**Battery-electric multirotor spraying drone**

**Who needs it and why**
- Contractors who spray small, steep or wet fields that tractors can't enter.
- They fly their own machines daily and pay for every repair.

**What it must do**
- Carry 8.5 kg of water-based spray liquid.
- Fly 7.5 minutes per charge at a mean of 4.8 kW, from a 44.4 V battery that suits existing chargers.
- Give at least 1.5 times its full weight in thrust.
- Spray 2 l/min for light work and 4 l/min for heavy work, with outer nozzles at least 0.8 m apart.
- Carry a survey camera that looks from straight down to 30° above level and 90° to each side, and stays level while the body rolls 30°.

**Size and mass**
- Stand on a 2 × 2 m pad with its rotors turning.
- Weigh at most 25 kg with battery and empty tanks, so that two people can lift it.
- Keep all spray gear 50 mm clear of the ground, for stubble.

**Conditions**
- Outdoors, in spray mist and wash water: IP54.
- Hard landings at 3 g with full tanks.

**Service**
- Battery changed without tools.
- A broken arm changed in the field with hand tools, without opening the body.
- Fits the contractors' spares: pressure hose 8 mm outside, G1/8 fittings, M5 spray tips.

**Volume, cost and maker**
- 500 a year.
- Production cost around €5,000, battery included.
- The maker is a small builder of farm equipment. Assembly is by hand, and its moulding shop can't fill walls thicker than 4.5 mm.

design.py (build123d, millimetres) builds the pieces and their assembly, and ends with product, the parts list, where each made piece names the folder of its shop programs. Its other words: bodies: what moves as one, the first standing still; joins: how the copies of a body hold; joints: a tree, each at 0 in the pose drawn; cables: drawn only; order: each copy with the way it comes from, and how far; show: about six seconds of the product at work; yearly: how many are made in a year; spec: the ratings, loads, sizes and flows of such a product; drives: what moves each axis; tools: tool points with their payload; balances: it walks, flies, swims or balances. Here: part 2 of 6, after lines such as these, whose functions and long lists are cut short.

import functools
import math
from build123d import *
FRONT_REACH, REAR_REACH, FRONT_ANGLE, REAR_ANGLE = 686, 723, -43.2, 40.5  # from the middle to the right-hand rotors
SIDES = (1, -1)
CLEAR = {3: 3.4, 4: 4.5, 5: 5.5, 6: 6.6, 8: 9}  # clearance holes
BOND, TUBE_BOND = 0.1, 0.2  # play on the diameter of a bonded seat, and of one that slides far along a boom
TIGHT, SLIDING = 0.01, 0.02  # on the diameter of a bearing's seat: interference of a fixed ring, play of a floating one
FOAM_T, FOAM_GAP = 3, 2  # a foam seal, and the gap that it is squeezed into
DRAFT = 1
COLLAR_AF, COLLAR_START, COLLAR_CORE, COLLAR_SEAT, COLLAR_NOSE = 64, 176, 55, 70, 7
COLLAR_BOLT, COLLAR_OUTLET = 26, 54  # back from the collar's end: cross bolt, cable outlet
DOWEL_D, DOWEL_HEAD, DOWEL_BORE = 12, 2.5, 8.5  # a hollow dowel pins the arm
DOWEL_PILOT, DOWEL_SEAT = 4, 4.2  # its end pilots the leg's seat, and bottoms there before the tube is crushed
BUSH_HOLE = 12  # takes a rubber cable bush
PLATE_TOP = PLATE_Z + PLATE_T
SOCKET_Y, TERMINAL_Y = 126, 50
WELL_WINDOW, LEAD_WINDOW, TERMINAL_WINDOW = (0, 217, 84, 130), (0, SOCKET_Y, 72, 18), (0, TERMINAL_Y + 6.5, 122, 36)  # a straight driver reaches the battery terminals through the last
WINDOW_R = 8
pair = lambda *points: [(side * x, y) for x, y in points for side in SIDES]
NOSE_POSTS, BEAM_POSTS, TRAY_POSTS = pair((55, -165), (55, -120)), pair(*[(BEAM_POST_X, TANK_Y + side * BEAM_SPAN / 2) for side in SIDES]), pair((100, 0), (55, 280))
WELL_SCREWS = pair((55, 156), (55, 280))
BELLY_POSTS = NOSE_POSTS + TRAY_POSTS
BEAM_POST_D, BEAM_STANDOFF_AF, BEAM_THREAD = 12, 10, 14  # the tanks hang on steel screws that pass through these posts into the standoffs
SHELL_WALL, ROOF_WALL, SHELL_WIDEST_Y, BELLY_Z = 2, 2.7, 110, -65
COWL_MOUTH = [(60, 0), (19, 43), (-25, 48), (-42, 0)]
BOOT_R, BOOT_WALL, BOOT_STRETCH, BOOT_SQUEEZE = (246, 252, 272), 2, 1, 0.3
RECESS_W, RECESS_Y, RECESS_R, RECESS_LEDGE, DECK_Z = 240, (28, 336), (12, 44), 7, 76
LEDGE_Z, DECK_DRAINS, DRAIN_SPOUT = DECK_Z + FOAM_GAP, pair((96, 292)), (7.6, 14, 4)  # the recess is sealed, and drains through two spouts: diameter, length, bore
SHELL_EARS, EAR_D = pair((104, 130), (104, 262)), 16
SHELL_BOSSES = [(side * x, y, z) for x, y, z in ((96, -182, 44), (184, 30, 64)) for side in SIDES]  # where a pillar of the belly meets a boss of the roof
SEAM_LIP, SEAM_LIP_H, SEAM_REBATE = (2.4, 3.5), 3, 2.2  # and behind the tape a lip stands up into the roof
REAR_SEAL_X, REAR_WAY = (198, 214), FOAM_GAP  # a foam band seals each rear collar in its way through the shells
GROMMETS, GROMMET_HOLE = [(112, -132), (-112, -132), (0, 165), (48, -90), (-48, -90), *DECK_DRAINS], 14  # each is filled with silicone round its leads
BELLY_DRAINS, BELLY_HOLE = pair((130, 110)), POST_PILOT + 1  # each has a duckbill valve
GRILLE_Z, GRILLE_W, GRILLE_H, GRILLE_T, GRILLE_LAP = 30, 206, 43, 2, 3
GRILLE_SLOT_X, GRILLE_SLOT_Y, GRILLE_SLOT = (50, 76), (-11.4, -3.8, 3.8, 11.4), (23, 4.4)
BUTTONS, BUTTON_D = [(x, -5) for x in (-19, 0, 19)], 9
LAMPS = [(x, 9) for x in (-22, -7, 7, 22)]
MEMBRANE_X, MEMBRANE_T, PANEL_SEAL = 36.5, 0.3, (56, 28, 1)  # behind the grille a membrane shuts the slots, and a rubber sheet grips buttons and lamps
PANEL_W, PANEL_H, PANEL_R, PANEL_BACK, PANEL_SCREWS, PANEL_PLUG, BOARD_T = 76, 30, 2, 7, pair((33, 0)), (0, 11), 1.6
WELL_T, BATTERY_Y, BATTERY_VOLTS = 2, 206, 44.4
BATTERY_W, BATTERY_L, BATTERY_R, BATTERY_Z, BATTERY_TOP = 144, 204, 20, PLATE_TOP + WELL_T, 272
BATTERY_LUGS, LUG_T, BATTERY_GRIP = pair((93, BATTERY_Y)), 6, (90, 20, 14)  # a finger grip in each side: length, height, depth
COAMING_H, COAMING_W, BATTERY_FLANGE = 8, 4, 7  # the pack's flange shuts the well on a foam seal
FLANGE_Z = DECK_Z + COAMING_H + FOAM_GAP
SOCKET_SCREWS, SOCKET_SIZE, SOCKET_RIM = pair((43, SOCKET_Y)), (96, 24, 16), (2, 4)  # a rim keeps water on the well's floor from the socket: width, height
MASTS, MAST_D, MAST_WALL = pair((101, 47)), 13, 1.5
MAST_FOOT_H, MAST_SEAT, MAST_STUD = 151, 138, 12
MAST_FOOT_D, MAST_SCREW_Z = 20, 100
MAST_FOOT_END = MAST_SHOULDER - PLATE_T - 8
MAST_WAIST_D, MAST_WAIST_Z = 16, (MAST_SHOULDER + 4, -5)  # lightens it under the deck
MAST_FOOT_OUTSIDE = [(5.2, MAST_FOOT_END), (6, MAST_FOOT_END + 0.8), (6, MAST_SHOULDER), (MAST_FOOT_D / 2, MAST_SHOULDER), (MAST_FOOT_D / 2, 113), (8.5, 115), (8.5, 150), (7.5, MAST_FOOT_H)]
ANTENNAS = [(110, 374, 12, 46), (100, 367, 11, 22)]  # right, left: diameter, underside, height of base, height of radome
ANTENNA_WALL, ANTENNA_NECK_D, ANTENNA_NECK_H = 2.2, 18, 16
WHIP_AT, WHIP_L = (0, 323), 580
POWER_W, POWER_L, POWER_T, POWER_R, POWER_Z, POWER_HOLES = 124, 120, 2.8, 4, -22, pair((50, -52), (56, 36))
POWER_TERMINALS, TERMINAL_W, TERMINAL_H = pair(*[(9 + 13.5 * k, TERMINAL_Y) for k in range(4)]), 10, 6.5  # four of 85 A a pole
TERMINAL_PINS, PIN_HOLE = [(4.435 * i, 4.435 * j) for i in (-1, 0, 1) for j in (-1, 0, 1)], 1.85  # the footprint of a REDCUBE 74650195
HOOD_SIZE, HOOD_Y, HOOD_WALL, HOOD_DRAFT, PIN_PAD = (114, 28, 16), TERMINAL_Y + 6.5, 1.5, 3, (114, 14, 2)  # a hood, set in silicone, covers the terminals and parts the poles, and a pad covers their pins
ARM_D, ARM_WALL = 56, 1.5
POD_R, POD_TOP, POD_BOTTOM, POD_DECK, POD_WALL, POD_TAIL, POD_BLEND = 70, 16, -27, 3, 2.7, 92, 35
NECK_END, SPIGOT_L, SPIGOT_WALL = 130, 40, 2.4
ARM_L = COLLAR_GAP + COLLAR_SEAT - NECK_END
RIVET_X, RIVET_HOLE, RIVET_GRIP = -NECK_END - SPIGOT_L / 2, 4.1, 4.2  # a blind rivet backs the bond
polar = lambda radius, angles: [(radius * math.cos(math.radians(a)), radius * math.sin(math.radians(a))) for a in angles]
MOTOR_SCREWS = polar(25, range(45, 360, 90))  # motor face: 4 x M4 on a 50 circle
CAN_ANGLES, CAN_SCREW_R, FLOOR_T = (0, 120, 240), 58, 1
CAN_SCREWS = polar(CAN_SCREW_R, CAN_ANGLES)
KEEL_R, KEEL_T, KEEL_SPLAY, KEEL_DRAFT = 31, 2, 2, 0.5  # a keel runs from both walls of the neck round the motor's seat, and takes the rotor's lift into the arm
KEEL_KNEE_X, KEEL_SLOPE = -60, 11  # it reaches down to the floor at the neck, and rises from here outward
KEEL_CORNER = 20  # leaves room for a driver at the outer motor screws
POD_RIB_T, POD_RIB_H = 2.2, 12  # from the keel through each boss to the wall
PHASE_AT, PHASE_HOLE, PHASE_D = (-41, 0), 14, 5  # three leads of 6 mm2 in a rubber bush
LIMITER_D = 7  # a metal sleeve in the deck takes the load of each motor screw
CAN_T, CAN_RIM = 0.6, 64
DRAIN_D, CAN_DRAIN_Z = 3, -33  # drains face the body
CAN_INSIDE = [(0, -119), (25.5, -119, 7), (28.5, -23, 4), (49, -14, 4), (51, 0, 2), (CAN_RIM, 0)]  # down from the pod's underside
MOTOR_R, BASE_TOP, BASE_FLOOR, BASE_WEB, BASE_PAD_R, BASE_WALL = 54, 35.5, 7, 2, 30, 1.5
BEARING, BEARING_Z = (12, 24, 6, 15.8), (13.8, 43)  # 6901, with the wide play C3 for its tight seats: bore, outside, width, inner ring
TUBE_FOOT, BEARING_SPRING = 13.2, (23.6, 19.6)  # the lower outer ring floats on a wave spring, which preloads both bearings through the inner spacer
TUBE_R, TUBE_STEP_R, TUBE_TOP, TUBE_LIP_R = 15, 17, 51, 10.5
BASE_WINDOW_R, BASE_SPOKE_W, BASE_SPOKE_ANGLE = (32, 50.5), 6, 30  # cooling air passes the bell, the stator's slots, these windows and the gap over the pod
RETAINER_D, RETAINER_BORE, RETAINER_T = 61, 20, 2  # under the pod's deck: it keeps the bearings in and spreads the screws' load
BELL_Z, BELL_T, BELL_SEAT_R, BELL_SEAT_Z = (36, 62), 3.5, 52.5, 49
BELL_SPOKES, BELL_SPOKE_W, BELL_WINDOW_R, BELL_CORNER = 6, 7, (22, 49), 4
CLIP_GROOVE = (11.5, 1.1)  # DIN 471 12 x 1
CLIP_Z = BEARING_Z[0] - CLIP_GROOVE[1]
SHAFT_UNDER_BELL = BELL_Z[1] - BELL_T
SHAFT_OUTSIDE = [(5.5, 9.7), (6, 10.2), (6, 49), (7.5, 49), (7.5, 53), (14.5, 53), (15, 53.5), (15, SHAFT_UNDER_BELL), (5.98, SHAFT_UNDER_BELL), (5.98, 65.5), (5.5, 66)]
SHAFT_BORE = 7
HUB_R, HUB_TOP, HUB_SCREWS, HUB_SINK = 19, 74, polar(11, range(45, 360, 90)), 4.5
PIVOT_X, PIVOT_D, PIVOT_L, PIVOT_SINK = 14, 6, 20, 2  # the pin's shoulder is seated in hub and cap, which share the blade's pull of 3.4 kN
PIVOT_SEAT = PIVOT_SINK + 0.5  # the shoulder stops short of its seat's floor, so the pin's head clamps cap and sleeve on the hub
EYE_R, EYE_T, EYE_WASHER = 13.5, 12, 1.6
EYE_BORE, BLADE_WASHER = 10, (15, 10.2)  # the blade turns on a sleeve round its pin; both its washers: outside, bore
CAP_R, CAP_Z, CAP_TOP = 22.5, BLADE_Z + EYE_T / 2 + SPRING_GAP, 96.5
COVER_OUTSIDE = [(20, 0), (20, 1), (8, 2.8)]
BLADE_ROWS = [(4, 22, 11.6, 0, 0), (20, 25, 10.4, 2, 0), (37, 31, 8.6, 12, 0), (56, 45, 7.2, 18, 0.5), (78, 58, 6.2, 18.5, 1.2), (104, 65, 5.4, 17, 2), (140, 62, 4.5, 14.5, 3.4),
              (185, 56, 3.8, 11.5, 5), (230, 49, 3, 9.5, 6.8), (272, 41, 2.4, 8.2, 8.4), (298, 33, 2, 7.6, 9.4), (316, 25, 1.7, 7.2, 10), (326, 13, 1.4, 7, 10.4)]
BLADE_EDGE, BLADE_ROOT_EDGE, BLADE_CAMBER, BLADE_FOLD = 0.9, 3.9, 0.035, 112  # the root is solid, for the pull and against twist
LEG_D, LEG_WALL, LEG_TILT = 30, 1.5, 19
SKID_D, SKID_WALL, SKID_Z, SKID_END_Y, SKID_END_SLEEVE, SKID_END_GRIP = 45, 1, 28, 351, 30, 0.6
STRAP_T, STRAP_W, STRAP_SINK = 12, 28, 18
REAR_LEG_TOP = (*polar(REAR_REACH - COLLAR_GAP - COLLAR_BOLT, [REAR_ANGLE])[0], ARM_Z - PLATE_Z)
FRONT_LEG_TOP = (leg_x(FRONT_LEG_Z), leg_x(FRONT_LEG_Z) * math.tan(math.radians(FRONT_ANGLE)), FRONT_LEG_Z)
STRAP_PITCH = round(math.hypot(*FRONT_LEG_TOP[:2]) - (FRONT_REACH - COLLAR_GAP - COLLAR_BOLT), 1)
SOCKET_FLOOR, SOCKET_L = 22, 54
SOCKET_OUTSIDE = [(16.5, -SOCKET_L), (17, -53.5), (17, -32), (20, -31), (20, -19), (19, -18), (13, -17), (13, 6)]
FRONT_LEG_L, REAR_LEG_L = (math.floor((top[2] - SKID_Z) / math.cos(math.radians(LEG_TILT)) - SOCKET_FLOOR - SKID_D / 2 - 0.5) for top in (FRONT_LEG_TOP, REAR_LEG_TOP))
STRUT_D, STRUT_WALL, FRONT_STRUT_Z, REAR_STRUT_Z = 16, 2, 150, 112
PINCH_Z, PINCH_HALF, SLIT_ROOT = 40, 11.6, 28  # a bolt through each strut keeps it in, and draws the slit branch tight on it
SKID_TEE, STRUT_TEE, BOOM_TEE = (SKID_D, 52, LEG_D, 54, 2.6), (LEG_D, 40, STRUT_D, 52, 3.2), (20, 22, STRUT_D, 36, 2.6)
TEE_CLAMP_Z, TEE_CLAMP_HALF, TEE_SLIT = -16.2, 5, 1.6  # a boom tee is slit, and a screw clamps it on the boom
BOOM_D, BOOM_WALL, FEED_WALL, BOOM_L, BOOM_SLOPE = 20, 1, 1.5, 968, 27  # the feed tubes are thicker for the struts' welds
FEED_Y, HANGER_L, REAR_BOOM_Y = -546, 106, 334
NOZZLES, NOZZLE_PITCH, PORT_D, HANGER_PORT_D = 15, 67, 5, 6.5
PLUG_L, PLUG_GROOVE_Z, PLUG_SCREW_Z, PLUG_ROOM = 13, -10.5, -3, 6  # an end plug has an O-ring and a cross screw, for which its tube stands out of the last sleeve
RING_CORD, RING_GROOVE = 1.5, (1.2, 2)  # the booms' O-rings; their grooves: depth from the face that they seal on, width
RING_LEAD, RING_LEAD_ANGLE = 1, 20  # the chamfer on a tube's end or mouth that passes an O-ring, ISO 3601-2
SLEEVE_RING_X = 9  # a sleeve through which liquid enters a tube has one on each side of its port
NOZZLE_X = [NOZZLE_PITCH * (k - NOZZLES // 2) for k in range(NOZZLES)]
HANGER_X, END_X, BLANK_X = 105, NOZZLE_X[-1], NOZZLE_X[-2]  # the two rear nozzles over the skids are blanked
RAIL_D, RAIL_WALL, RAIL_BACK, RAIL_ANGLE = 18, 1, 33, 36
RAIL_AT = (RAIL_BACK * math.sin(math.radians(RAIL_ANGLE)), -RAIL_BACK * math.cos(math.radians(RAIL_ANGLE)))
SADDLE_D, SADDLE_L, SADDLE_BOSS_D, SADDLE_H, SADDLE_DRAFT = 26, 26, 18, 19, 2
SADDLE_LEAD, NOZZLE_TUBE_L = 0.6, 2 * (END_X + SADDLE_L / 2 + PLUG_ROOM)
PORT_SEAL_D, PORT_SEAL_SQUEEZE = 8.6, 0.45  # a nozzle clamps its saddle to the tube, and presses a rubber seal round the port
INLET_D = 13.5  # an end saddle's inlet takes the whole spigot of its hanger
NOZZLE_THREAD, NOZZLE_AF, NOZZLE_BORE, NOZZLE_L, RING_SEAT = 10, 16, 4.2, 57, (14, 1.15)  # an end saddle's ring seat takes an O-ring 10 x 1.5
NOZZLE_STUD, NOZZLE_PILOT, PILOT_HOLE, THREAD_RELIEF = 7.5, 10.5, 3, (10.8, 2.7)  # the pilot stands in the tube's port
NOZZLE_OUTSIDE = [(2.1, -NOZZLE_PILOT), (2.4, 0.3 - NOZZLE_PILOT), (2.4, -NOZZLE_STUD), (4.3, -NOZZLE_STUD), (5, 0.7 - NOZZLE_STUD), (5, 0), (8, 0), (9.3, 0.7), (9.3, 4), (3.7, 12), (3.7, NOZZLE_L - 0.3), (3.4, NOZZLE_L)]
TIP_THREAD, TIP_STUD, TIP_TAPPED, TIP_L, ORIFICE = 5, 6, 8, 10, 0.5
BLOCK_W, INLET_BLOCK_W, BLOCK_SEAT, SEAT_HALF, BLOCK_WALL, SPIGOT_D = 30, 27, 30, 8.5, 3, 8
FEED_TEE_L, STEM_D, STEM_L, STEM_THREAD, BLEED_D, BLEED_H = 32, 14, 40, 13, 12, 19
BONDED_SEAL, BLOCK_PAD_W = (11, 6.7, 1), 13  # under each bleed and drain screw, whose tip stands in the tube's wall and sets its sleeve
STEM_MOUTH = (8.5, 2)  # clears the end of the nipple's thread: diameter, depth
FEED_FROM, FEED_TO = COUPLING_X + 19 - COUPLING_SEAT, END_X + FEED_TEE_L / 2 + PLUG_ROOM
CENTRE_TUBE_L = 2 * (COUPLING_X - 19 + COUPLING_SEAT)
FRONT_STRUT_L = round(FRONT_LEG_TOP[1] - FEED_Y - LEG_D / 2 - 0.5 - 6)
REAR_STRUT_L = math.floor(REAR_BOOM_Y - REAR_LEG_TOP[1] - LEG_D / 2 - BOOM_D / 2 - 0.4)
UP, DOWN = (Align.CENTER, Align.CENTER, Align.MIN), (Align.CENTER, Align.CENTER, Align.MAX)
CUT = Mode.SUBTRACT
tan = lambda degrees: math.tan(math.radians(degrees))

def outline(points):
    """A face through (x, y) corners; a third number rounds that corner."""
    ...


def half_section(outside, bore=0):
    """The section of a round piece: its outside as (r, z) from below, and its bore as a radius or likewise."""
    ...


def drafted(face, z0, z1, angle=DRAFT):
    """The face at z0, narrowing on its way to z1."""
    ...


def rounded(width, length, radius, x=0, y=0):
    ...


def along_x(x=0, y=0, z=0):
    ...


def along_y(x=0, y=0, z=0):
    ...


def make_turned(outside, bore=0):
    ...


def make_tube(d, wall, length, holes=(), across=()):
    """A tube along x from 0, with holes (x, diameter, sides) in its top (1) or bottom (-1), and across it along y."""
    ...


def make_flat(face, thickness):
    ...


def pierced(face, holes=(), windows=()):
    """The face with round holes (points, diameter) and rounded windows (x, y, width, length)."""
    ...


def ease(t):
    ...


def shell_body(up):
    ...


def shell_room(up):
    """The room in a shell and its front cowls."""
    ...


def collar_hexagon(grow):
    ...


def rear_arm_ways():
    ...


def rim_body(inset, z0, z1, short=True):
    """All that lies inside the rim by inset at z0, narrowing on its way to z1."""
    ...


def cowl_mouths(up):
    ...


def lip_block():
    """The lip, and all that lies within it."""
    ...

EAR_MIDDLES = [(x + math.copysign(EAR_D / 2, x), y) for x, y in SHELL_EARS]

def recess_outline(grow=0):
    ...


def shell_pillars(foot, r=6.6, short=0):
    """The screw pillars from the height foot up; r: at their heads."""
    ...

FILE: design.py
@functools.cache
def lower_room():
    with BuildPart() as room:
        add(shell_room(-1))
        Box(1000, 1000, SEAM_LIP_H, align=UP)
        add(rim_body(SEAM_LIP[1], SEAM_LIP_H, BELLY_Z, short=False), mode=Mode.INTERSECT)
        add(cowl_mouths(-1))
        add(shell_pillars(BELLY_Z), mode=CUT)
    return room.part


def belly_holes():
    with BuildPart() as holes:
        for points, d in ((BELLY_POSTS + BELLY_DRAINS, BELLY_HOLE), (BEAM_POSTS, BEAM_POST_D + 0.6), (GROMMETS, GROMMET_HOLE)):
            with Locations(*[(x, y, BELLY_Z) for x, y in points]):
                Cylinder(d / 2, SHELL_WALL, align=UP)
        add(shell_pillars(BELLY_Z - SHELL_WALL, 4.7, SHELL_WALL))
        with Locations(*SHELL_BOSSES):
            Cylinder(CLEAR[4] / 2, SHELL_WALL, align=DOWN)
    return holes.part


def make_lower_shell():
    with BuildPart() as shell:
        add([shell_body(-1), lip_block()])
        add(lower_room(), mode=CUT)
        add(shell_pillars(0, 6.4))
        add(belly_holes(), mode=CUT)
        add(rear_arm_ways(), mode=CUT)
    return shell.part


def boot_section(z, mouth, inset):
    """The boot across the arm, at the cowl's mouth or on the collar."""
    corners = COWL_MOUTH + [(w, -h) for w, h in COWL_MOUTH[2:0:-1]] if mouth else polar(COLLAR_AF / 2 / math.cos(math.pi / 6), range(0, 360, 60))
    size = 1 - inset / (42 if mouth else COLLAR_AF / 2)
    radii = [1.5, 8, 8, 1.5, 8, 8] if mouth else [max(0.2 - 0.6 * inset, 0.2)] * 6
    return Pos(0, 0, z) * outline([(w * size, h * size, r) for (w, h), r in zip(corners, radii)])


def boot_room():
    with BuildPart() as room:
        loft([boot_section(BOOT_R[0], True, 2), boot_section(BOOT_R[1], True, 2.2), boot_section(BOOT_R[2] - 3, False, BOOT_STRETCH), boot_section(BOOT_R[2], False, BOOT_STRETCH)], ruled=True)
    return room.part


def make_arm_boot():
    with BuildPart() as boot:
        loft([boot_section(BOOT_R[0], True, -BOOT_SQUEEZE - 0.1), boot_section(BOOT_R[1] + 0.8, True, -BOOT_SQUEEZE), boot_section(BOOT_R[2] - 2, False, -BOOT_WALL), boot_section(BOOT_R[2], False, 0.2 - BOOT_WALL)], ruled=True)
        add(boot_room(), mode=CUT)
    return boot.part


def make_collar_seal():
    """z runs along the arm, and its edges follow the body's side."""
    with BuildPart() as seal:
        extrude(Pos(0, 0, COLLAR_START + 40) * (collar_hexagon(FOAM_T) - collar_hexagon(0)), 120)
        with Locations(Rot(0, REAR_ANGLE, 0) * Pos(0, 0, REAR_SEAL_X[0])):
            Box(600, 200, REAR_SEAL_X[1] - REAR_SEAL_X[0], align=UP, mode=Mode.INTERSECT)
    return seal.part


def make_vent_membrane():
    with BuildPart() as membrane:
        with BuildSketch():
            SlotOverall(GRILLE_W - 2 * GRILLE_LAP - 4, GRILLE_H - 2 * GRILLE_LAP - 4)
        extrude(amount=-MEMBRANE_T)
        split(bisect_by=Plane.YZ.offset(MEMBRANE_X), keep=Keep.TOP)
    return membrane.part


def panel_seal_face():
    return pierced(rounded(*PANEL_SEAL[:2], 2), [(BUTTONS, BUTTON_D - 0.3), (LAMPS, 2.7)])


def make_panel_seal():
    return make_flat(panel_seal_face(), PANEL_SEAL[2])


def make_nose_grille():
    with BuildPart() as grille:
        with BuildSketch():
            SlotOverall(GRILLE_W, GRILLE_H)
        extrude(amount=GRILLE_T, taper=15)
        with BuildSketch():
            SlotOverall(GRILLE_W - 2 * GRILLE_LAP, GRILLE_H - 2 * GRILLE_LAP)
            SlotOverall(GRILLE_W - 2 * GRILLE_LAP - 3, GRILLE_H - 2 * GRILLE_LAP - 3, mode=CUT)
        extrude(amount=-2.5)
        with Locations(*PANEL_SCREWS):
            Cone(2.9, 3.1, PANEL_BACK, align=DOWN)
            Cylinder(1.1, PANEL_BACK, align=DOWN, mode=CUT)
        with BuildSketch():
            with Locations(*pair(*[(x, y) for x in GRILLE_SLOT_X for y in GRILLE_SLOT_Y])):
                RectangleRounded(*GRILLE_SLOT, 1.5)
            with Locations(*BUTTONS):
                Circle(BUTTON_D / 2 + 0.3)
            with Locations(*LAMPS):
                Circle(1.7)
        extrude(amount=GRILLE_T, mode=CUT)
    return grille.part


def make_panel_board():
    return make_flat(pierced(rounded(PANEL_W, PANEL_H, PANEL_R), [(PANEL_SCREWS, 3.2)]), BOARD_T)


def make_power_board():
    pins = [(x + u, y + v) for x, y in POWER_TERMINALS for u, v in TERMINAL_PINS]
    return make_flat(pierced(rounded(POWER_W, POWER_L, POWER_R), [(POWER_HOLES, 3.2), (pins, PIN_HOLE)]), POWER_T)


def hood_rooms():
    """A chamber for each pole, and a slot for each lead."""
    width, length, high = HOOD_SIZE
    with BuildPart() as rooms:
        for side in SIDES:
            add(drafted(rounded(width / 2 - 2 * HOOD_WALL, length - 2 * HOOD_WALL, 1, side * width / 4, HOOD_Y), 0, high - HOOD_WALL, HOOD_DRAFT))
        for x, y in POWER_TERMINALS:
            extrude(Plane.XZ.offset(-HOOD_Y - length / 2) * outline([(x - 4.3, 0), (x + 4.3, 0), (x + 3.5, high - 2, 3), (x - 3.5, high - 2, 3)]), 3, both=True)
    return rooms.part


def make_terminal_hood():
    with BuildPart() as hood:
        add(drafted(rounded(*HOOD_SIZE[:2], 2.5, 0, HOOD_Y), 0, HOOD_SIZE[2], HOOD_DRAFT))
        add(hood_rooms(), mode=CUT)
    return hood.part


# ================================================================ battery well and aerials
WELL_PLAY = 0.4 + (DECK_Z + COAMING_H - BATTERY_Z) * tan(DRAFT)  # round the pack, at the mouth


def battery_outline(grow=0):
    return rounded(BATTERY_W + 2 * grow, BATTERY_L + 2 * grow, BATTERY_R + grow, 0, BATTERY_Y)


def socket_outline(grow):
    return rounded(SOCKET_SIZE[0] + 2 * grow, SOCKET_SIZE[1] + 2 * grow, 3 + grow, 0, SOCKET_Y)


def well_room():
    with BuildPart() as room:
        add(drafted(battery_outline(WELL_PLAY), DECK_Z + COAMING_H, BATTERY_Z))
        add(drafted(socket_outline(0.5 + SOCKET_RIM[0]), BATTERY_Z, BATTERY_Z + SOCKET_RIM[1]), mode=CUT)
    return room.part


def make_battery_well():
    under, (spout, spout_l, spout_bore) = DECK_Z - WELL_T, DRAIN_SPOUT
    with BuildPart() as well:
        add(drafted(recess_outline(2), under, DECK_Z))
        add(drafted(battery_outline(WELL_PLAY + WELL_T - 0.2), under, PLATE_TOP))
        add(drafted(battery_outline(WELL_PLAY + COAMING_W), DECK_Z, DECK_Z + COAMING_H))
        with Locations(*[(x, y, under) for x, y in SHELL_EARS]):
            Cone(3.8, 4.1, 8, align=DOWN)
        with Locations(*[(x, y, DECK_Z) for x, y in SHELL_EARS]):
            Cone(4.1, 4, FOAM_GAP, align=UP)
        with Locations(*[(x, y, DECK_Z) for x, y in BATTERY_LUGS]):
            Cone(5.8, 5.5, FLANGE_Z - DECK_Z, align=UP)
        with Locations(*[(x, y, under) for x, y in DECK_DRAINS]):
            Cone(spout / 2, spout / 2 + 0.25, spout_l, align=DOWN)
        add(well_room(), mode=CUT)
        with Locations(*[(x, y, LEDGE_Z) for x, y in SHELL_EARS]):
            Cylinder(1.7, 14, align=DOWN, mode=CUT)
        with Locations(*[(x, y, FLANGE_Z) for x, y in BATTERY_LUGS]):
            Cylinder(3, FLANGE_Z - DECK_Z, align=DOWN, mode=CUT)  # for an insert M5
        with Locations(*[(x, y, DECK_Z) for x, y in DECK_DRAINS]):
            Cone(spout_bore / 2, spout_bore / 2 + 0.3, spout_l + WELL_T, align=DOWN, mode=CUT)
        for points, d in ((MASTS, MAST_FOOT_D + 0.4), ([WHIP_AT], CLEAR[6])):
            with Locations(*[(x, y, DECK_Z) for x, y in points]):
                Cylinder(d / 2, 5, align=DOWN, mode=CUT)
        add(drafted(socket_outline(0.6), BATTERY_Z + SOCKET_RIM[1], PLATE_TOP), mode=CUT)
        with BuildSketch(Plane.XY.offset(PLATE_TOP)):
            with Locations(*WELL_SCREWS):
                Circle(CLEAR[4] / 2)
            add(rounded(*WELL_WINDOW[2:], WINDOW_R, *WELL_WINDOW[:2]))
        extrude(amount=WELL_T, mode=CUT)
    return well.part


def deck_seal_face():
    """A frame under the roof's ledge, with a ring that grips each mast."""
    with BuildSketch() as seal:
        add(recess_outline(2))
        add(recess_outline(-RECESS_LEDGE), mode=CUT)
        with Locations(*EAR_MIDDLES):
            SlotCenterToCenter(EAR_D, EAR_D)
        with Locations(*MASTS):
            Circle(MAST_FOOT_D / 2 + 7)
            Circle(MAST_FOOT_D / 2 - 0.5, mode=CUT)
        with Locations(*SHELL_EARS):
            Circle(4.3, mode=CUT)
        add(recess_outline(2), mode=Mode.INTERSECT)
    return seal.sketch.face()


def make_deck_seal():
    return make_flat(deck_seal_face(), FOAM_T)


def battery_seal_face():
    return (battery_outline(WELL_PLAY + COAMING_W) - battery_outline(WELL_PLAY)).face()


def make_battery_seal():
    return make_flat(battery_seal_face(), FOAM_T)


MAST_FOOT_BORE = [(4, MAST_FOOT_END), (4, MAST_FOOT_H - MAST_SEAT), ((MAST_D + BOND) / 2, MAST_FOOT_H - MAST_SEAT), ((MAST_D + BOND) / 2, MAST_FOOT_H)]
MAST_Z = DECK_Z + MAST_FOOT_H - MAST_SEAT


def make_mast_foot():
    with BuildPart() as foot:
        revolve(half_section(MAST_FOOT_OUTSIDE, MAST_FOOT_BORE), Axis.Z)
        revolve(half_section([(MAST_FOOT_D, z) for z in MAST_WAIST_Z], MAST_WAIST_D / 2), Axis.Z, mode=CUT)
        with Locations(along_y(0, 0, MAST_SCREW_Z)):
            Cylinder(1.5, MAST_FOOT_D, align=UP, mode=CUT)
    return foot.part


def mast_length(k):
    return ANTENNAS[k][1] - MAST_Z


def make_right_mast():
    return make_tube(MAST_D, MAST_WALL, mast_length(0))


def make_left_mast():
    return make_tube(MAST_D, MAST_WALL, mast_length(1))


def make_antenna_base(d, high):
    r, w, seat = d / 2, ANTENNA_WALL, (MAST_D + BOND) / 2
    with BuildPart() as base:
        revolve(Plane.XZ * outline([(3.5, w), (3.5, 0), (seat, 0), (seat + 0.15, -ANTENNA_NECK_H), (ANTENNA_NECK_D / 2 - 0.3, -ANTENNA_NECK_H), (ANTENNA_NECK_D / 2, 0), (r - 0.4, 0, 9), (r, high),
                                    (r - 1.1, high), (r - 1.1, high + 2), (r - w - 0.3, high + 2), (r - w - 0.6, w, 7)]), Axis.Z)
    return base.part


def make_radome(d, high):
    r, w = d / 2, ANTENNA_WALL
    with BuildPart() as radome:
        revolve(Plane.XZ * outline([(r, 0), (r - 0.8, high - 5, 9), (6, high), (5, high - 0.8), (0, high - 0.8), (0, high - 0.8 - w), (6, high - 0.8 - w), (r - 0.8 - w, high - 5 - w, 7), (r - w, 2.2), (r - 1, 2.2), (r - 1, 0)]), Axis.Z)
    return radome.part


def make_right_antenna_base():
    return make_antenna_base(ANTENNAS[0][0], ANTENNAS[0][2])


def make_left_antenna_base():
    return make_antenna_base(ANTENNAS[1][0], ANTENNAS[1][2])


def make_right_radome():
    return make_radome(ANTENNAS[0][0], ANTENNAS[0][3])


def make_left_radome():
    return make_radome(ANTENNAS[1][0], ANTENNAS[1][3])


# ================================================================ arm and pod
ARM_HOLES = [(COLLAR_SEAT - COLLAR_BOLT, DOWEL_D, SIDES), (ARM_L - SPIGOT_L / 2, RIVET_HOLE, [-1])]


def arm_notch():
    """It lets the arm draw out past the collar's cable bush."""
    return rounded(2 * (COLLAR_SEAT - COLLAR_OUTLET) + BUSH_HOLE + 1, BUSH_HOLE + 1, BUSH_HOLE / 2)


def make_arm_tube():
    with BuildPart() as tube:
        add(make_tube(ARM_D, ARM_WALL, ARM_L, ARM_HOLES))
        extrude(arm_notch(), ARM_D, dir=(0, 0, -1), mode=CUT)
    return tube.part


def teardrop(inset=0):
    with BuildSketch() as plan:
        Circle(POD_R - inset)
        Rectangle(POD_TAIL - inset, ARM_D - 2 * inset, align=(Align.MAX, Align.CENTER))
        fillet(plan.vertices().filter_by(lambda v: inset - POD_TAIL + 1 < v.X < 0), POD_BLEND + inset)
    return plan.sketch.face()


def egg(x, half, above, below):
    """A section across the arm: two half ellipses that meet at its axis."""
    arcs = []
    for way, high in ((1, above), (-1, below)):
        points = [(x, way * half * math.cos(math.pi * k / 12), way * high * math.sin(math.pi * k / 12)) for k in range(13)]
        arcs.append(Edge.make_spline(points, [Vector(0, 0, s * way * high * math.pi / 12) for s in SIDES], parameters=list(range(13)), scale=False))
    return Face(Wire(arcs))


POD_ROOM_INSET = POD_WALL - 0.4
SPIGOT_R = ARM_D / 2 - ARM_WALL - BOND


def keel_plan(offset=0):
    """The keel's inner face, or a line so far outside it."""
    front = KEEL_R + offset
    half = [(front, front * (1 + tan(KEEL_SPLAY)), KEEL_CORNER + offset), (-POD_TAIL, front - POD_TAIL * tan(KEEL_SPLAY))]
    return outline(half + [(x, -y, *corner) for x, y, *corner in reversed(half)])


def pod_keel():
    with BuildPart() as keel:
        add(drafted((keel_plan(KEEL_T) - keel_plan()).face(), POD_TOP - POD_DECK, POD_BOTTOM + FLOOR_T, KEEL_DRAFT))
        split(bisect_by=Plane((KEEL_KNEE_X, 0, POD_BOTTOM + FLOOR_T), z_dir=(-tan(KEEL_SLOPE), 0, 1)), keep=Keep.TOP)
    return keel.part


def pod_ribs():
    with BuildSketch() as ribs:
        with Locations(*[Rot(0, 0, angle) for angle in CAN_ANGLES]):
            Rectangle(POD_R, POD_RIB_T, align=(Align.MIN, Align.CENTER))
        add(keel_plan(KEEL_T / 2), mode=CUT)
    return [drafted(rib, POD_TOP - POD_DECK, POD_TOP - POD_DECK - POD_RIB_H) for rib in ribs.faces()]


def pod_room():
    with BuildPart() as room:
        add(drafted(teardrop(POD_ROOM_INSET), POD_BOTTOM, POD_TOP - POD_DECK))
        add([pod_keel(), *pod_ribs()], mode=CUT)
        with Locations(*[(x, y, POD_BOTTOM + FLOOR_T) for x, y in CAN_SCREWS]):
            Cone(3.7, 4.1, POD_TOP - POD_BOTTOM - FLOOR_T, align=UP, mode=CUT)
            Cone(1.85, 1.48, POD_TOP - POD_BOTTOM - FLOOR_T - POD_DECK + 0.6, align=UP)  # for a tapping screw 4.2
    return room.part


def pod_passage():
    """The cable way through spigot and neck."""
    r = SPIGOT_R - SPIGOT_WALL
    with BuildPart() as passage:
        loft([egg(-NECK_END - SPIGOT_L, r, r, r), egg(-NECK_END + 3, r - 0.4, r - 0.4, r - 0.4), egg(-POD_TAIL, r - 0.8, 12.2, r - 1.2), egg(-POD_TAIL + 6, r - 0.9, 12, r - 1.3)], ruled=True)
    return passage.part


def make_motor_pod():
    with BuildPart() as pod:
        add(drafted(teardrop(), 0, POD_TOP))
        fillet(pod.faces().sort_by(Axis.Z)[-1].edges().filter_by(lambda e: e.center().X > 1 - POD_TAIL), 3)
        add(drafted(teardrop(), 0, POD_BOTTOM))
        loft([egg(-NECK_END, *[ARM_D / 2] * 3), egg(-POD_TAIL + 1.5, ARM_D / 2 - 0.6, POD_TOP - 0.5, -POD_BOTTOM - 0.6)], ruled=True)
        with Locations(along_x(-NECK_END)):
            Cylinder(SPIGOT_R, SPIGOT_L, align=DOWN)
        add(pod_room(), mode=CUT)
        add(pod_passage(), mode=CUT)
        for points, d in ((MOTOR_SCREWS, LIMITER_D), ([(0, 0)], 2 * TUBE_R + 0.3), ([PHASE_AT], PHASE_HOLE)):
            with Locations(*[(x, y, POD_TOP) for x, y in points]):
                Cylinder(d / 2, POD_DECK, align=DOWN, mode=CUT)
        with Locations((RIVET_X, 0, 0)):
            Cylinder(RIVET_HOLE / 2, ARM_D, align=DOWN, mode=CUT)
    return pod.part


def retainer_face():
    return pierced(Face(Wire.make_circle(RETAINER_D / 2)), [(MOTOR_SCREWS, CLEAR[4]), ([(0, 0)], RETAINER_BORE)])


def make_bearing_retainer():
    return make_flat(retainer_face(), RETAINER_T)


FLOOR_HOLES = [(CAN_SCREWS, CLEAR[4]), ([(0, 0)], 100)]


def make_pod_floor():
    return make_flat(pierced(teardrop(POD_ROOM_INSET + 0.4), FLOOR_HOLES), FLOOR_T)


def make_controller_can():
    inside = outline(CAN_INSIDE + [(CAN_RIM, 20), (0, 20)]).outer_wire()
    with BuildPart() as can:
        with BuildSketch(Plane.XZ):
            add(Face(inside.offset_2d(CAN_T, kind=Kind.INTERSECTION)))
            add(Face(inside), mode=CUT)
            Rectangle(CAN_RIM, 200, align=(Align.MIN, Align.MAX), mode=Mode.INTERSECT)
        revolve(axis=Axis.Z)
        with Locations(*CAN_SCREWS):
            Cylinder(CLEAR[4] / 2, 10, mode=CUT)
        with Locations(along_x(0, 0, CAN_DRAIN_Z)):
            Cylinder(DRAIN_D / 2, CAN_RIM, align=DOWN, mode=CUT)
    return can.part


# ================================================================ motor and rotor
BASE_UNDER, BASE_INSIDE = POD_TOP + BASE_FLOOR - BASE_WEB, POD_TOP + BASE_FLOOR
BASE_OUTSIDE = [(TUBE_R - 0.5, TUBE_FOOT), (TUBE_R, TUBE_FOOT + 0.5), (TUBE_R, POD_TOP), (BASE_PAD_R, POD_TOP), (BASE_PAD_R, BASE_UNDER), (MOTOR_R - 1, BASE_UNDER), (MOTOR_R, BASE_UNDER + 1),
                (MOTOR_R, BASE_TOP - 0.4), (MOTOR_R - 0.4, BASE_TOP), (TUBE_R, BASE_TOP), (TUBE_R, TUBE_TOP - 0.5), (TUBE_R - 0.5, TUBE_TOP)]
BEARING_TOP = BEARING_Z[1] + BEARING[2]
BASE_SEAT_R, BASE_SLIDE_R = (BEARING[1] - TIGHT) / 2, (BEARING[1] + SLIDING) / 2
BASE_BORE = [(BASE_SLIDE_R + 0.5, TUBE_FOOT), (BASE_SLIDE_R, TUBE_FOOT + 0.5), (BASE_SLIDE_R, BEARING_Z[1] - 1), (BASE_SEAT_R, BEARING_Z[1] - 0.5), (BASE_SEAT_R, BEARING_TOP), (TUBE_LIP_R, BEARING_TOP), (TUBE_LIP_R, TUBE_TOP)]
BASE_POCKET = (TUBE_STEP_R, MOTOR_R - BASE_WALL)


def spoked_windows(radii, spoke, angle=0):
    with BuildSketch() as windows:
        Circle(radii[1])
        Circle(radii[0], mode=CUT)
        with PolarLocations(MOTOR_R / 2, BELL_SPOKES, angle):
            Rectangle(MOTOR_R, spoke, mode=CUT)
        fillet(windows.vertices(), BELL_CORNER)
    return windows.sketch


def base_windows():
    return spoked_windows(BASE_WINDOW_R, BASE_SPOKE_W, BASE_SPOKE_ANGLE)


def make_motor_base():
    with BuildPart() as base:
        revolve(half_section(BASE_OUTSIDE, BASE_BORE), Axis.Z)
        with BuildSketch(Plane.XY.offset(BASE_INSIDE)):
            Circle(BASE_POCKET[1])
            Circle(BASE_POCKET[0], mode=CUT)
        extrude(amount=BASE_TOP - BASE_INSIDE, mode=CUT)
        extrude(Pos(0, 0, BASE_UNDER) * base_windows(), BASE_WEB, mode=CUT)
        with Locations(*MOTOR_SCREWS):
            Cylinder(2, BASE_TOP, align=UP, mode=CUT)
    return base.part


SPACER_Z, SPACER_R, SPACER_BORE_R = (BEARING_Z[0] + BEARING[2], BEARING_Z[1]), 7.7, (BEARING[0] + BOND) / 2
SPACER_OUTSIDE = [(SPACER_R - 0.2, SPACER_Z[0]), (SPACER_R, SPACER_Z[0] + 0.2), (SPACER_R, SPACER_Z[1] - 0.2), (SPACER_R - 0.2, SPACER_Z[1])]


def make_bearing_spacer():  # between the inner rings: it backs the upper one while the shaft is pressed in
    return make_turned(SPACER_OUTSIDE, SPACER_BORE_R)


BELL_OUTSIDE = [(MOTOR_R - 0.4, BELL_Z[0]), (MOTOR_R, BELL_Z[0] + 0.4), (MOTOR_R, BELL_Z[1] - 1.5), (MOTOR_R - 1.5, BELL_Z[1])]
BELL_BORE = [(BELL_SEAT_R + 0.3, BELL_Z[0]), (BELL_SEAT_R, BELL_Z[0] + 0.3), (BELL_SEAT_R, BELL_SEAT_Z), (BELL_SEAT_R - 0.5, BELL_SEAT_Z), (BELL_SEAT_R - 0.5, SHAFT_UNDER_BELL), (6, SHAFT_UNDER_BELL), (6, BELL_Z[1])]


def bell_windows():
    return spoked_windows(BELL_WINDOW_R, BELL_SPOKE_W)


def make_motor_bell():
    with BuildPart() as bell:
        revolve(half_section(BELL_OUTSIDE, BELL_BORE), Axis.Z)
        extrude(Pos(0, 0, SHAFT_UNDER_BELL) * bell_windows(), BELL_T, mode=CUT)
        with Locations(*HUB_SCREWS):
            Cylinder(CLEAR[4] / 2, BELL_Z[1], align=UP, mode=CUT)
        with Locations(*PIVOTS):
            Cylinder(CLEAR[5] / 2, BELL_Z[1], align=UP, mode=CUT)  # room under the blade pins' tips
    return bell.part


def make_motor_shaft():
    with BuildPart() as shaft:
        revolve(half_section(SHAFT_OUTSIDE, SHAFT_BORE / 2), Axis.Z)
        revolve(half_section([(7, CLIP_Z), (7, CLIP_Z + CLIP_GROOVE[1])], CLIP_GROOVE[0] / 2), Axis.Z, mode=CUT)
        with Locations(*HUB_SCREWS):
            Cylinder(2, BELL_Z[1], align=UP, mode=CUT)
    return shaft.part


PIVOTS, HUB_SINK_R, CAP_SINK_R, COVER_SINK_R = pair((PIVOT_X, 0)), 3.8, 5.3, 3.4
CAP_SINK = CAP_TOP - HUB_TOP + PIVOT_SINK - PIVOT_L
HUB_OUTSIDE = [(HUB_R - 0.5, BELL_Z[1]), (HUB_R, BELL_Z[1] + 0.5), (HUB_R, HUB_TOP - 0.5), (HUB_R - 0.5, HUB_TOP)]
CAP_OUTSIDE = [(CAP_R - 1, CAP_Z), (CAP_R, CAP_Z + 1), (CAP_R, CAP_TOP - 2), (CAP_R - 2, CAP_TOP)]


def make_blade_hub():
    with BuildPart() as hub:
        revolve(half_section(HUB_OUTSIDE, 6), Axis.Z)
        with Locations(*[(x, y, HUB_TOP) for x, y in HUB_SCREWS]):
            CounterBoreHole(CLEAR[4] / 2, HUB_SINK_R, HUB_SINK)
        with Locations(*[(x, y, HUB_TOP) for x, y in PIVOTS]):
            CounterBoreHole(2.5, PIVOT_D / 2, PIVOT_SEAT)
    return hub.part


PIVOT_SLEEVE_R = (EYE_BORE - BOND) / 2
PIVOT_SLEEVE_OUTSIDE = [(PIVOT_SLEEVE_R - 0.1, HUB_TOP), (PIVOT_SLEEVE_R, HUB_TOP + 0.3), (PIVOT_SLEEVE_R, CAP_Z - 0.3), (PIVOT_SLEEVE_R - 0.1, CAP_Z)]


def make_pivot_sleeve():  # clamped between hub and cap, it takes the blade's flapping moment off the pin's thread
    return make_turned(PIVOT_SLEEVE_OUTSIDE, PIVOT_D / 2)


def make_hub_cap():
    with BuildPart() as cap:
        revolve(half_section(CAP_OUTSIDE, 1.5), Axis.Z)
        with Locations(*[(x, y, CAP_TOP) for x, y in PIVOTS]):
            CounterBoreHole(PIVOT_D / 2, CAP_SINK_R, CAP_SINK)
    return cap.part


def make_hub_cover():
    with BuildPart() as cover:
        revolve(half_section(COVER_OUTSIDE), Axis.Z)
        with Locations((0, 0, COVER_OUTSIDE[-1][1])):
            CounterSinkHole(CLEAR[3] / 2, COVER_SINK_R, counter_sink_angle=90)
    return cover.part


def blade_line(row, face, shares=[(1 - math.cos(math.pi * k / 10)) / 2 for k in range(11)]):
    """Points from the leading to the trailing edge of one station: its back (1) or its face (-1)."""
    x, chord, thick, pitch, rise = row
    blunt, edge = 1 - ease((x - 20) / 50), BLADE_ROOT_EDGE - (BLADE_ROOT_EDGE - BLADE_EDGE) * ease((x - 20) / 36)
    points = []
    for u in shares:
        swell = 2.6 * math.sqrt(u) * (1 - u) * (1 - blunt) + 2 * math.sqrt(u * (1 - u)) * blunt
        y = chord * math.cos(math.radians(pitch)) * (0.42 + 0.08 * blunt - u)
        mean = rise + y * tan(pitch) + 4 * BLADE_CAMBER * chord * (1 - blunt) * (u * (1 - u) - 0.12)
        points.append(Vector(x, y, mean + face * (edge + (thick - edge) * swell) / 2))
    return points


def blade_section(back, face, hand):
    back, face = ([Vector(p.X, hand * p.Y, p.Z) for p in line] for line in (back, face))
    curve = lambda points: Edge.make_spline(points, parameters=list(range(len(points))))
    return Face(Wire([curve(back), Edge.make_line(back[-1], face[-1]), curve(face[::-1]), Edge.make_line(face[0], back[0])]))


def eye_section(r, thick):
    return half_section([(r - 0.15, -thick / 2), (r, 0), (r - 0.15, thick / 2)])


def make_blade(hand):
    with BuildPart() as blade:
        loft([blade_section(blade_line(row, 1), blade_line(row, -1), hand) for row in BLADE_ROWS])
        revolve(eye_section(EYE_R, EYE_T), Axis.Z)
        Cylinder(EYE_BORE / 2, EYE_T, mode=CUT)
    return blade.part


def make_anticlockwise_blade():
    return make_blade(1)


def make_clockwise_blade():
    return make_blade(-1)


# ================================================================ landing gear
def strap_face():
    with BuildSketch() as sketch:
        SlotCenterPoint((STRAP_PITCH / 2, 0), (STRAP_PITCH, 0), STRAP_W)
    return sketch.sketch.face()

def make_leg_strap():
    with BuildPart() as strap:
        extrude(strap_face(), STRAP_T)
        with Locations((0, 0, STRAP_T)):
            CounterBoreHole(CLEAR[8] / 2, DOWEL_D / 2, DOWEL_SEAT)
        with Locations((STRAP_PITCH, 0, STRAP_T)):
            CounterSinkHole(CLEAR[8] / 2, STRAP_SINK / 2, counter_sink_angle=90)
    return strap.part


SOCKET_BORE = [((LEG_D + BOND) / 2 + 0.5, -SOCKET_L), ((LEG_D + BOND) / 2, -SOCKET_L + 0.5), ((LEG_D + BOND) / 2, -SOCKET_FLOOR), (0, -SOCKET_FLOOR), (0, 6)]


def make_leg_socket():
    with BuildPart() as socket:
        revolve(half_section(SOCKET_OUTSIDE, SOCKET_BORE), Axis.Z)
        with Locations(Rot(0, LEG_TILT, 0)):
            Box(60, 60, 20, align=UP, mode=CUT)
            Cylinder(DOWEL_D / 2, DOWEL_SEAT, align=DOWN, mode=CUT)
            Cylinder(4, SOCKET_FLOOR + 5, align=DOWN, mode=CUT)
    return socket.part


def make_front_leg():
    return make_tube(LEG_D, LEG_WALL, FRONT_LEG_L)


def make_rear_leg():
    return make_tube(LEG_D, LEG_WALL, REAR_LEG_L)


def make_skid_tube():
    return make_tube(SKID_D, SKID_WALL, 2 * SKID_END_Y)


def make_skid_end():
    r = SKID_D / 2
    with BuildPart() as end:
        with BuildSketch(Plane.XZ):
            Circle(SKID_Z)
            Polygon((0, 0), (0, -SKID_END_SLEEVE), (r + 2.5, -SKID_END_SLEEVE), (r + 3.5, 0), align=None)
            Circle(r - 1.5, mode=CUT)
            Rectangle(SKID_D - SKID_END_GRIP, SKID_END_SLEEVE, align=(Align.CENTER, Align.MAX), mode=CUT)
            Rectangle(SKID_D, 100, align=(Align.MIN, Align.CENTER), mode=Mode.INTERSECT)
        revolve(axis=Axis.Z)
    return end.part


def tee_cores(run, length, branch, reach, wall):
    """The rooms for the two tubes, bonded in: the run along x from both ends, and the branch along z."""
    a, b, slope = (run + BOND) / 2, (branch + BOND) / 2, tan(0.5)
    runs = [Solid.make_cone(a, a + slope * length / 2, length / 2, Plane((0, 0, 0), z_dir=(side, 0, 0))) for side in SIDES]
    return runs, Solid.make_cone(b - slope * run / 2, b + slope * (reach - run / 2), reach)


def make_tee(run, length, branch, reach, wall, bore=None):
    runs, stub = tee_cores(run, length, branch, reach, wall)
    with BuildPart() as tee:
        with Locations(along_x()):
            Cylinder(run / 2 + wall, length)
        Cylinder(branch / 2 + wall, reach, align=UP)
        add([*runs, bore or stub], mode=CUT)
    return tee.part


def make_skid_tee():
    return make_tee(*SKID_TEE)


def strut_slit():
    return drafted(rounded(26, 2.8, 0.7, 13), STRUT_TEE[3] + 40, SLIT_ROOT, 0.5)


def make_strut_tee(bore=None):
    bore = bore or Solid.make_cylinder(STRUT_D / 2, STRUT_TEE[3])
    with BuildPart() as tee:
        add(make_tee(*STRUT_TEE, bore))
        with Locations(*[Pos(0, 0, PINCH_Z) * Rot(90 * side, 0, 0) for side in SIDES]):
            Cone(5.4, 5, PINCH_HALF, align=UP)
        add([bore, strut_slit()], mode=CUT)
        with Locations(along_y(0, 0, PINCH_Z)):
            Cylinder(CLEAR[4] / 2, 2 * PINCH_HALF, mode=CUT)
    return tee.part


def boom_tee_slit():
    """Its two halves, each narrowing from an end of the run to the middle."""
    end = drafted(rounded(20, TEE_SLIT, 0.4, -TEE_CLAMP_Z), BOOM_TEE[1] / 2, 0, 0.5).rotate(Axis.Y, 90)
    return [end, end.rotate(Axis.Z, 180)]


def make_boom_tee():
    with BuildPart() as tee:
        add(make_tee(*BOOM_TEE))
        with Locations(*[Pos(0, 0, TEE_CLAMP_Z) * Rot(90 * side, 0, 0) for side in SIDES]):
            Cone(5.4, 5.2, TEE_CLAMP_HALF, align=UP)
        with Locations(along_y(0, 0, TEE_CLAMP_Z)):
            Cylinder(CLEAR[4] / 2, 2 * TEE_CLAMP_HALF, mode=CUT)
        with Locations(along_x(0, 0, BOOM_TEE[3] - 4)):
            Cylinder(2.5, BOOM_TEE[1])  # pads for the gate
        add([tee_cores(*BOOM_TEE)[1], *boom_tee_slit()], mode=CUT)
    return tee.part


COPE_X = FRONT_STRUT_L + 6
FRONT_PINCH_X = PINCH_Z - (FRONT_LEG_TOP[1] - FEED_Y - COPE_X)
REAR_STRUT_Y = REAR_BOOM_Y - BOOM_D / 2 - 0.2
REAR_STRUT_HOLES = [(REAR_STRUT_Y - REAR_LEG_TOP[1] - PINCH_Z, CLEAR[4], SIDES)]


def make_front_strut(side):
    """Its bolt hole lies square to the leg, which leans to that side."""
    with BuildPart() as strut:
        add(make_tube(STRUT_D, STRUT_WALL, FRONT_STRUT_L))
        with Locations((COPE_X, 0, 0)):
            Cylinder(BOOM_D / 2, 2 * STRUT_D, mode=CUT)
        with Locations(Pos(FRONT_PINCH_X, 0) * Rot(side * LEG_TILT, 0, 0)):
            Cylinder(CLEAR[4] / 2, 2 * STRUT_D, mode=CUT)
    return strut.part


def make_right_front_strut():
    return make_front_strut(1)


def make_left_front_strut():
    return make_front_strut(-1)


def make_rear_strut():
    return make_tube(STRUT_D, STRUT_WALL, REAR_STRUT_L, REAR_STRUT_HOLES)


# ================================================================ booms
tube_ports = lambda xs, d, walls: [(x + NOZZLE_TUBE_L / 2, d, walls) for x in xs]
both = lambda x: [x, -x]
PLUG_SCREW_HOLES = tube_ports(both(NOZZLE_TUBE_L / 2 + PLUG_SCREW_Z), CLEAR[3], [1])
NOZZLE_PORTS, SLEEVE_PORTS = tube_ports(NOZZLE_X, PORT_D, [1]), tube_ports(both(HANGER_X), HANGER_PORT_D, SIDES)
FRONT_TUBE_HOLES = (NOZZLE_PORTS + SLEEVE_PORTS + tube_ports(both(END_X), HANGER_PORT_D, [-1]), PLUG_SCREW_HOLES)
REAR_TUBE_HOLES = (NOZZLE_PORTS + tube_ports(both(HANGER_X), HANGER_PORT_D, [-1]), SLEEVE_PORTS + PLUG_SCREW_HOLES)  # it is bled at the top and drained at the bottom
FEED_TUBE_HOLES = ([(x - FEED_FROM, HANGER_PORT_D, SIDES) for x in (HANGER_X, END_X)], [(FEED_TO - FEED_FROM + PLUG_SCREW_Z, CLEAR[3], [1])])
NOZZLE_TUBE_PLUGGED, FEED_TUBE_PLUGGED = SIDES, [1]
RING_LEAD_DROP = RING_LEAD * tan(RING_LEAD_ANGLE)


def make_boom_tube(wall, length, plugged=(), holes=(), across=()):
    """Both ends lead into the sleeves' O-rings; plugged: the start (-1) or the end (1), whose mouth leads a plug's ring in."""
    with BuildPart() as tube:
        add(make_tube(BOOM_D, wall, length, holes, across))
        for side in SIDES:
            end = tube.faces().sort_by(Axis.X, reverse=side > 0)[0]
            chamfer(end.edges() if side in plugged else end.outer_wire().edges(), RING_LEAD_DROP, RING_LEAD, reference=end)
    return tube.part


def make_front_nozzle_tube():
    return make_boom_tube(BOOM_WALL, NOZZLE_TUBE_L, NOZZLE_TUBE_PLUGGED, *FRONT_TUBE_HOLES)


def make_rear_nozzle_tube():
    return make_boom_tube(BOOM_WALL, NOZZLE_TUBE_L, NOZZLE_TUBE_PLUGGED, *REAR_TUBE_HOLES)


def make_feed_tube():
    return make_boom_tube(FEED_WALL, FEED_TO - FEED_FROM, FEED_TUBE_PLUGGED, *FEED_TUBE_HOLES)


def make_centre_tube():
    return make_boom_tube(BOOM_WALL, CENTRE_TUBE_L)


def make_boom_rail():
    return make_tube(RAIL_D, RAIL_WALL, BOOM_L)


SLEEVE_R, GROOVE_R = (BOOM_D + TUBE_BOND) / 2, BOOM_D / 2 + RING_GROOVE[0]


def cast_boss(d, hole, length):
    """A boss down from the origin; round its hole its end is drafted."""
    return make_turned([(hole / 2, -length), (d / 2, (d - hole) / 2 * tan(SADDLE_DRAFT) - length), (d / 2, 0)])


def saddle_body(inlet):
    with BuildPart() as body:
        with Locations(along_x()):
            Cylinder(SADDLE_D / 2, SADDLE_L)
        chamfer(body.edges().filter_by(GeomType.CIRCLE), 1)
        Cone(SADDLE_BOSS_D / 2 + 1.5, SADDLE_BOSS_D / 2, SADDLE_H, align=UP)
        if inlet:
            add(cast_boss(INLET_D - TUBE_BOND, SPIGOT_D + 1, BLOCK_SEAT))
    return body.part


def lead_ins(length, axis):
    """The chamfers at both mouths of a sleeve."""
    return [Solid.make_cone(SLEEVE_R + SADDLE_LEAD, SLEEVE_R - 2, SADDLE_LEAD + 2, Plane(side * length / 2 * axis.direction, z_dir=-side * axis.direction)) for side in SIDES]


def ring_grooves(axis, apart=SLEEVE_RING_X):
    return [Solid.make_cylinder(GROOVE_R, RING_GROOVE[1], Plane((at - RING_GROOVE[1] / 2) * axis.direction, z_dir=axis.direction)) for at in both(apart)]


def nipple_port(length):
    """Down from its mouth at the origin, tapped M8 x 1."""
    mouth, deep = STEM_MOUTH
    return make_turned([(SPIGOT_D / 2 - 0.5, -length), (SPIGOT_D / 2 - 0.5, -STEM_THREAD), (SPIGOT_D / 2, -STEM_THREAD), (SPIGOT_D / 2, -deep), (mouth / 2, -deep), (mouth / 2, 0)])


def make_saddle(inlet=False):
    with BuildPart() as saddle:
        add(saddle_body(inlet))
        with Locations(along_x()):
            Cylinder(SLEEVE_R, SADDLE_L, mode=CUT)
        add(lead_ins(SADDLE_L, Axis.X), mode=CUT)
        Cylinder(NOZZLE_THREAD / 2, SADDLE_H, align=UP, mode=CUT)
        with Locations((0, 0, SADDLE_H)):
            for d, depth in [RING_SEAT] * inlet + [THREAD_RELIEF]:
                Cylinder(d / 2, depth, align=DOWN, mode=CUT)
        if inlet:
            add([Rot(180, 0, 0) * Pos(0, 0, BLOCK_SEAT) * nipple_port(BLOCK_SEAT), *ring_grooves(Axis.X)], mode=CUT)
    return saddle.part


def make_end_saddle():
    return make_saddle(inlet=True)


PORT_SEAL_TOP = SADDLE_H - NOZZLE_STUD + PORT_SEAL_SQUEEZE


def make_port_seal():
    with BuildPart() as seal:
        revolve(half_section([(PORT_SEAL_D / 2, 0), (PORT_SEAL_D / 2, PORT_SEAL_TOP)], PORT_D / 2), Axis.Z)
        with Locations(along_x()):
            Cylinder(BOOM_D / 2, 2 * PORT_SEAL_D, mode=CUT)
    return seal.part


NOZZLE_STEP = NOZZLE_L / 2 - 10
NOZZLE_INSIDE = [(PILOT_HOLE / 2, -NOZZLE_PILOT), (PILOT_HOLE / 2, NOZZLE_STEP), (NOZZLE_BORE / 2, NOZZLE_STEP + 0.2), (NOZZLE_BORE / 2, NOZZLE_L - TIP_TAPPED), (TIP_THREAD / 2, NOZZLE_L - TIP_TAPPED), (TIP_THREAD / 2, NOZZLE_L)]


def make_hexagon_turned(outside, bore, af):
    with BuildPart() as piece:
        revolve(half_section(outside, bore), Axis.Z)
        with BuildSketch(Plane.XY.offset(outside[0][1])):
            RegularPolygon(af / 2, 6, major_radius=False)
        extrude(amount=outside[-1][1] - outside[0][1], mode=Mode.INTERSECT)
    return piece.part


def make_nozzle():
    return make_hexagon_turned(NOZZLE_OUTSIDE, NOZZLE_INSIDE, NOZZLE_AF)


def block_outline(whole=True):
    """The extruded section of a hanger block across the boom (y, z); an end block lacks the nozzle tube's eye."""
    tube, rail, (y, z), top = BOOM_D / 2 + BLOCK_WALL, RAIL_D / 2 + BLOCK_WALL, RAIL_AT, -SADDLE_D / 2 - 0.5
    front = -8 if whole else -INLET_D / 2 - 3
    back = [(y + rail, z + rail, rail - 1), (y + rail, z - rail, rail - 1), (SEAT_HALF, z - rail, 8), (SEAT_HALF, -BLOCK_SEAT), (front, -BLOCK_SEAT, 1)]
    return [(-tube, -tube, 6), (-tube, tube, tube - 4), (tube, tube, tube - 4), (tube, z + rail)] + back if whole else [(front, top, 1), (SEAT_HALF, top), (SEAT_HALF + 2, z + rail)] + back


HANGER_SCREWS, INLET_SCREWS = [0], [90, -90]  # round the boom from the nozzles: the front's drain; the rear's bleed and drain


def block_section(whole=True, screws=()):
    """With a rib for the thread of each screw."""
    with BuildSketch() as section:
        add(outline(block_outline(whole)))
        for angle in screws:
            add(rounded(BLOCK_PAD_W, BLEED_H, 1, 0, BLEED_H / 2).rotate(Axis.Z, angle))
    return section.sketch.face()


def make_block(port, whole=True, width=BLOCK_W, screws=()):
    with BuildPart() as block:
        with BuildSketch(Plane.YZ):
            add(block_section(whole, screws))
            with Locations(RAIL_AT):
                Circle((RAIL_D + TUBE_BOND) / 2, mode=CUT)
            if whole:
                Circle(SLEEVE_R, mode=CUT)
        extrude(amount=width / 2, both=True)
        add(Rot(180, 0, 0) * Pos(0, 0, BLOCK_SEAT) * port, mode=CUT)
        if whole:
            add(lead_ins(width, Axis.X) + ring_grooves(Axis.X), mode=CUT)
            with Locations(*[Rot(angle, 0, 0) for angle in screws]):
                Cylinder(3, BLEED_H, align=UP, mode=CUT)
    return block.part


def plain_port(d):
    return make_turned([(d / 2, -BLOCK_SEAT), (d / 2, 0)])


def make_hanger_block():
    return make_block(nipple_port(BLOCK_SEAT), screws=HANGER_SCREWS)
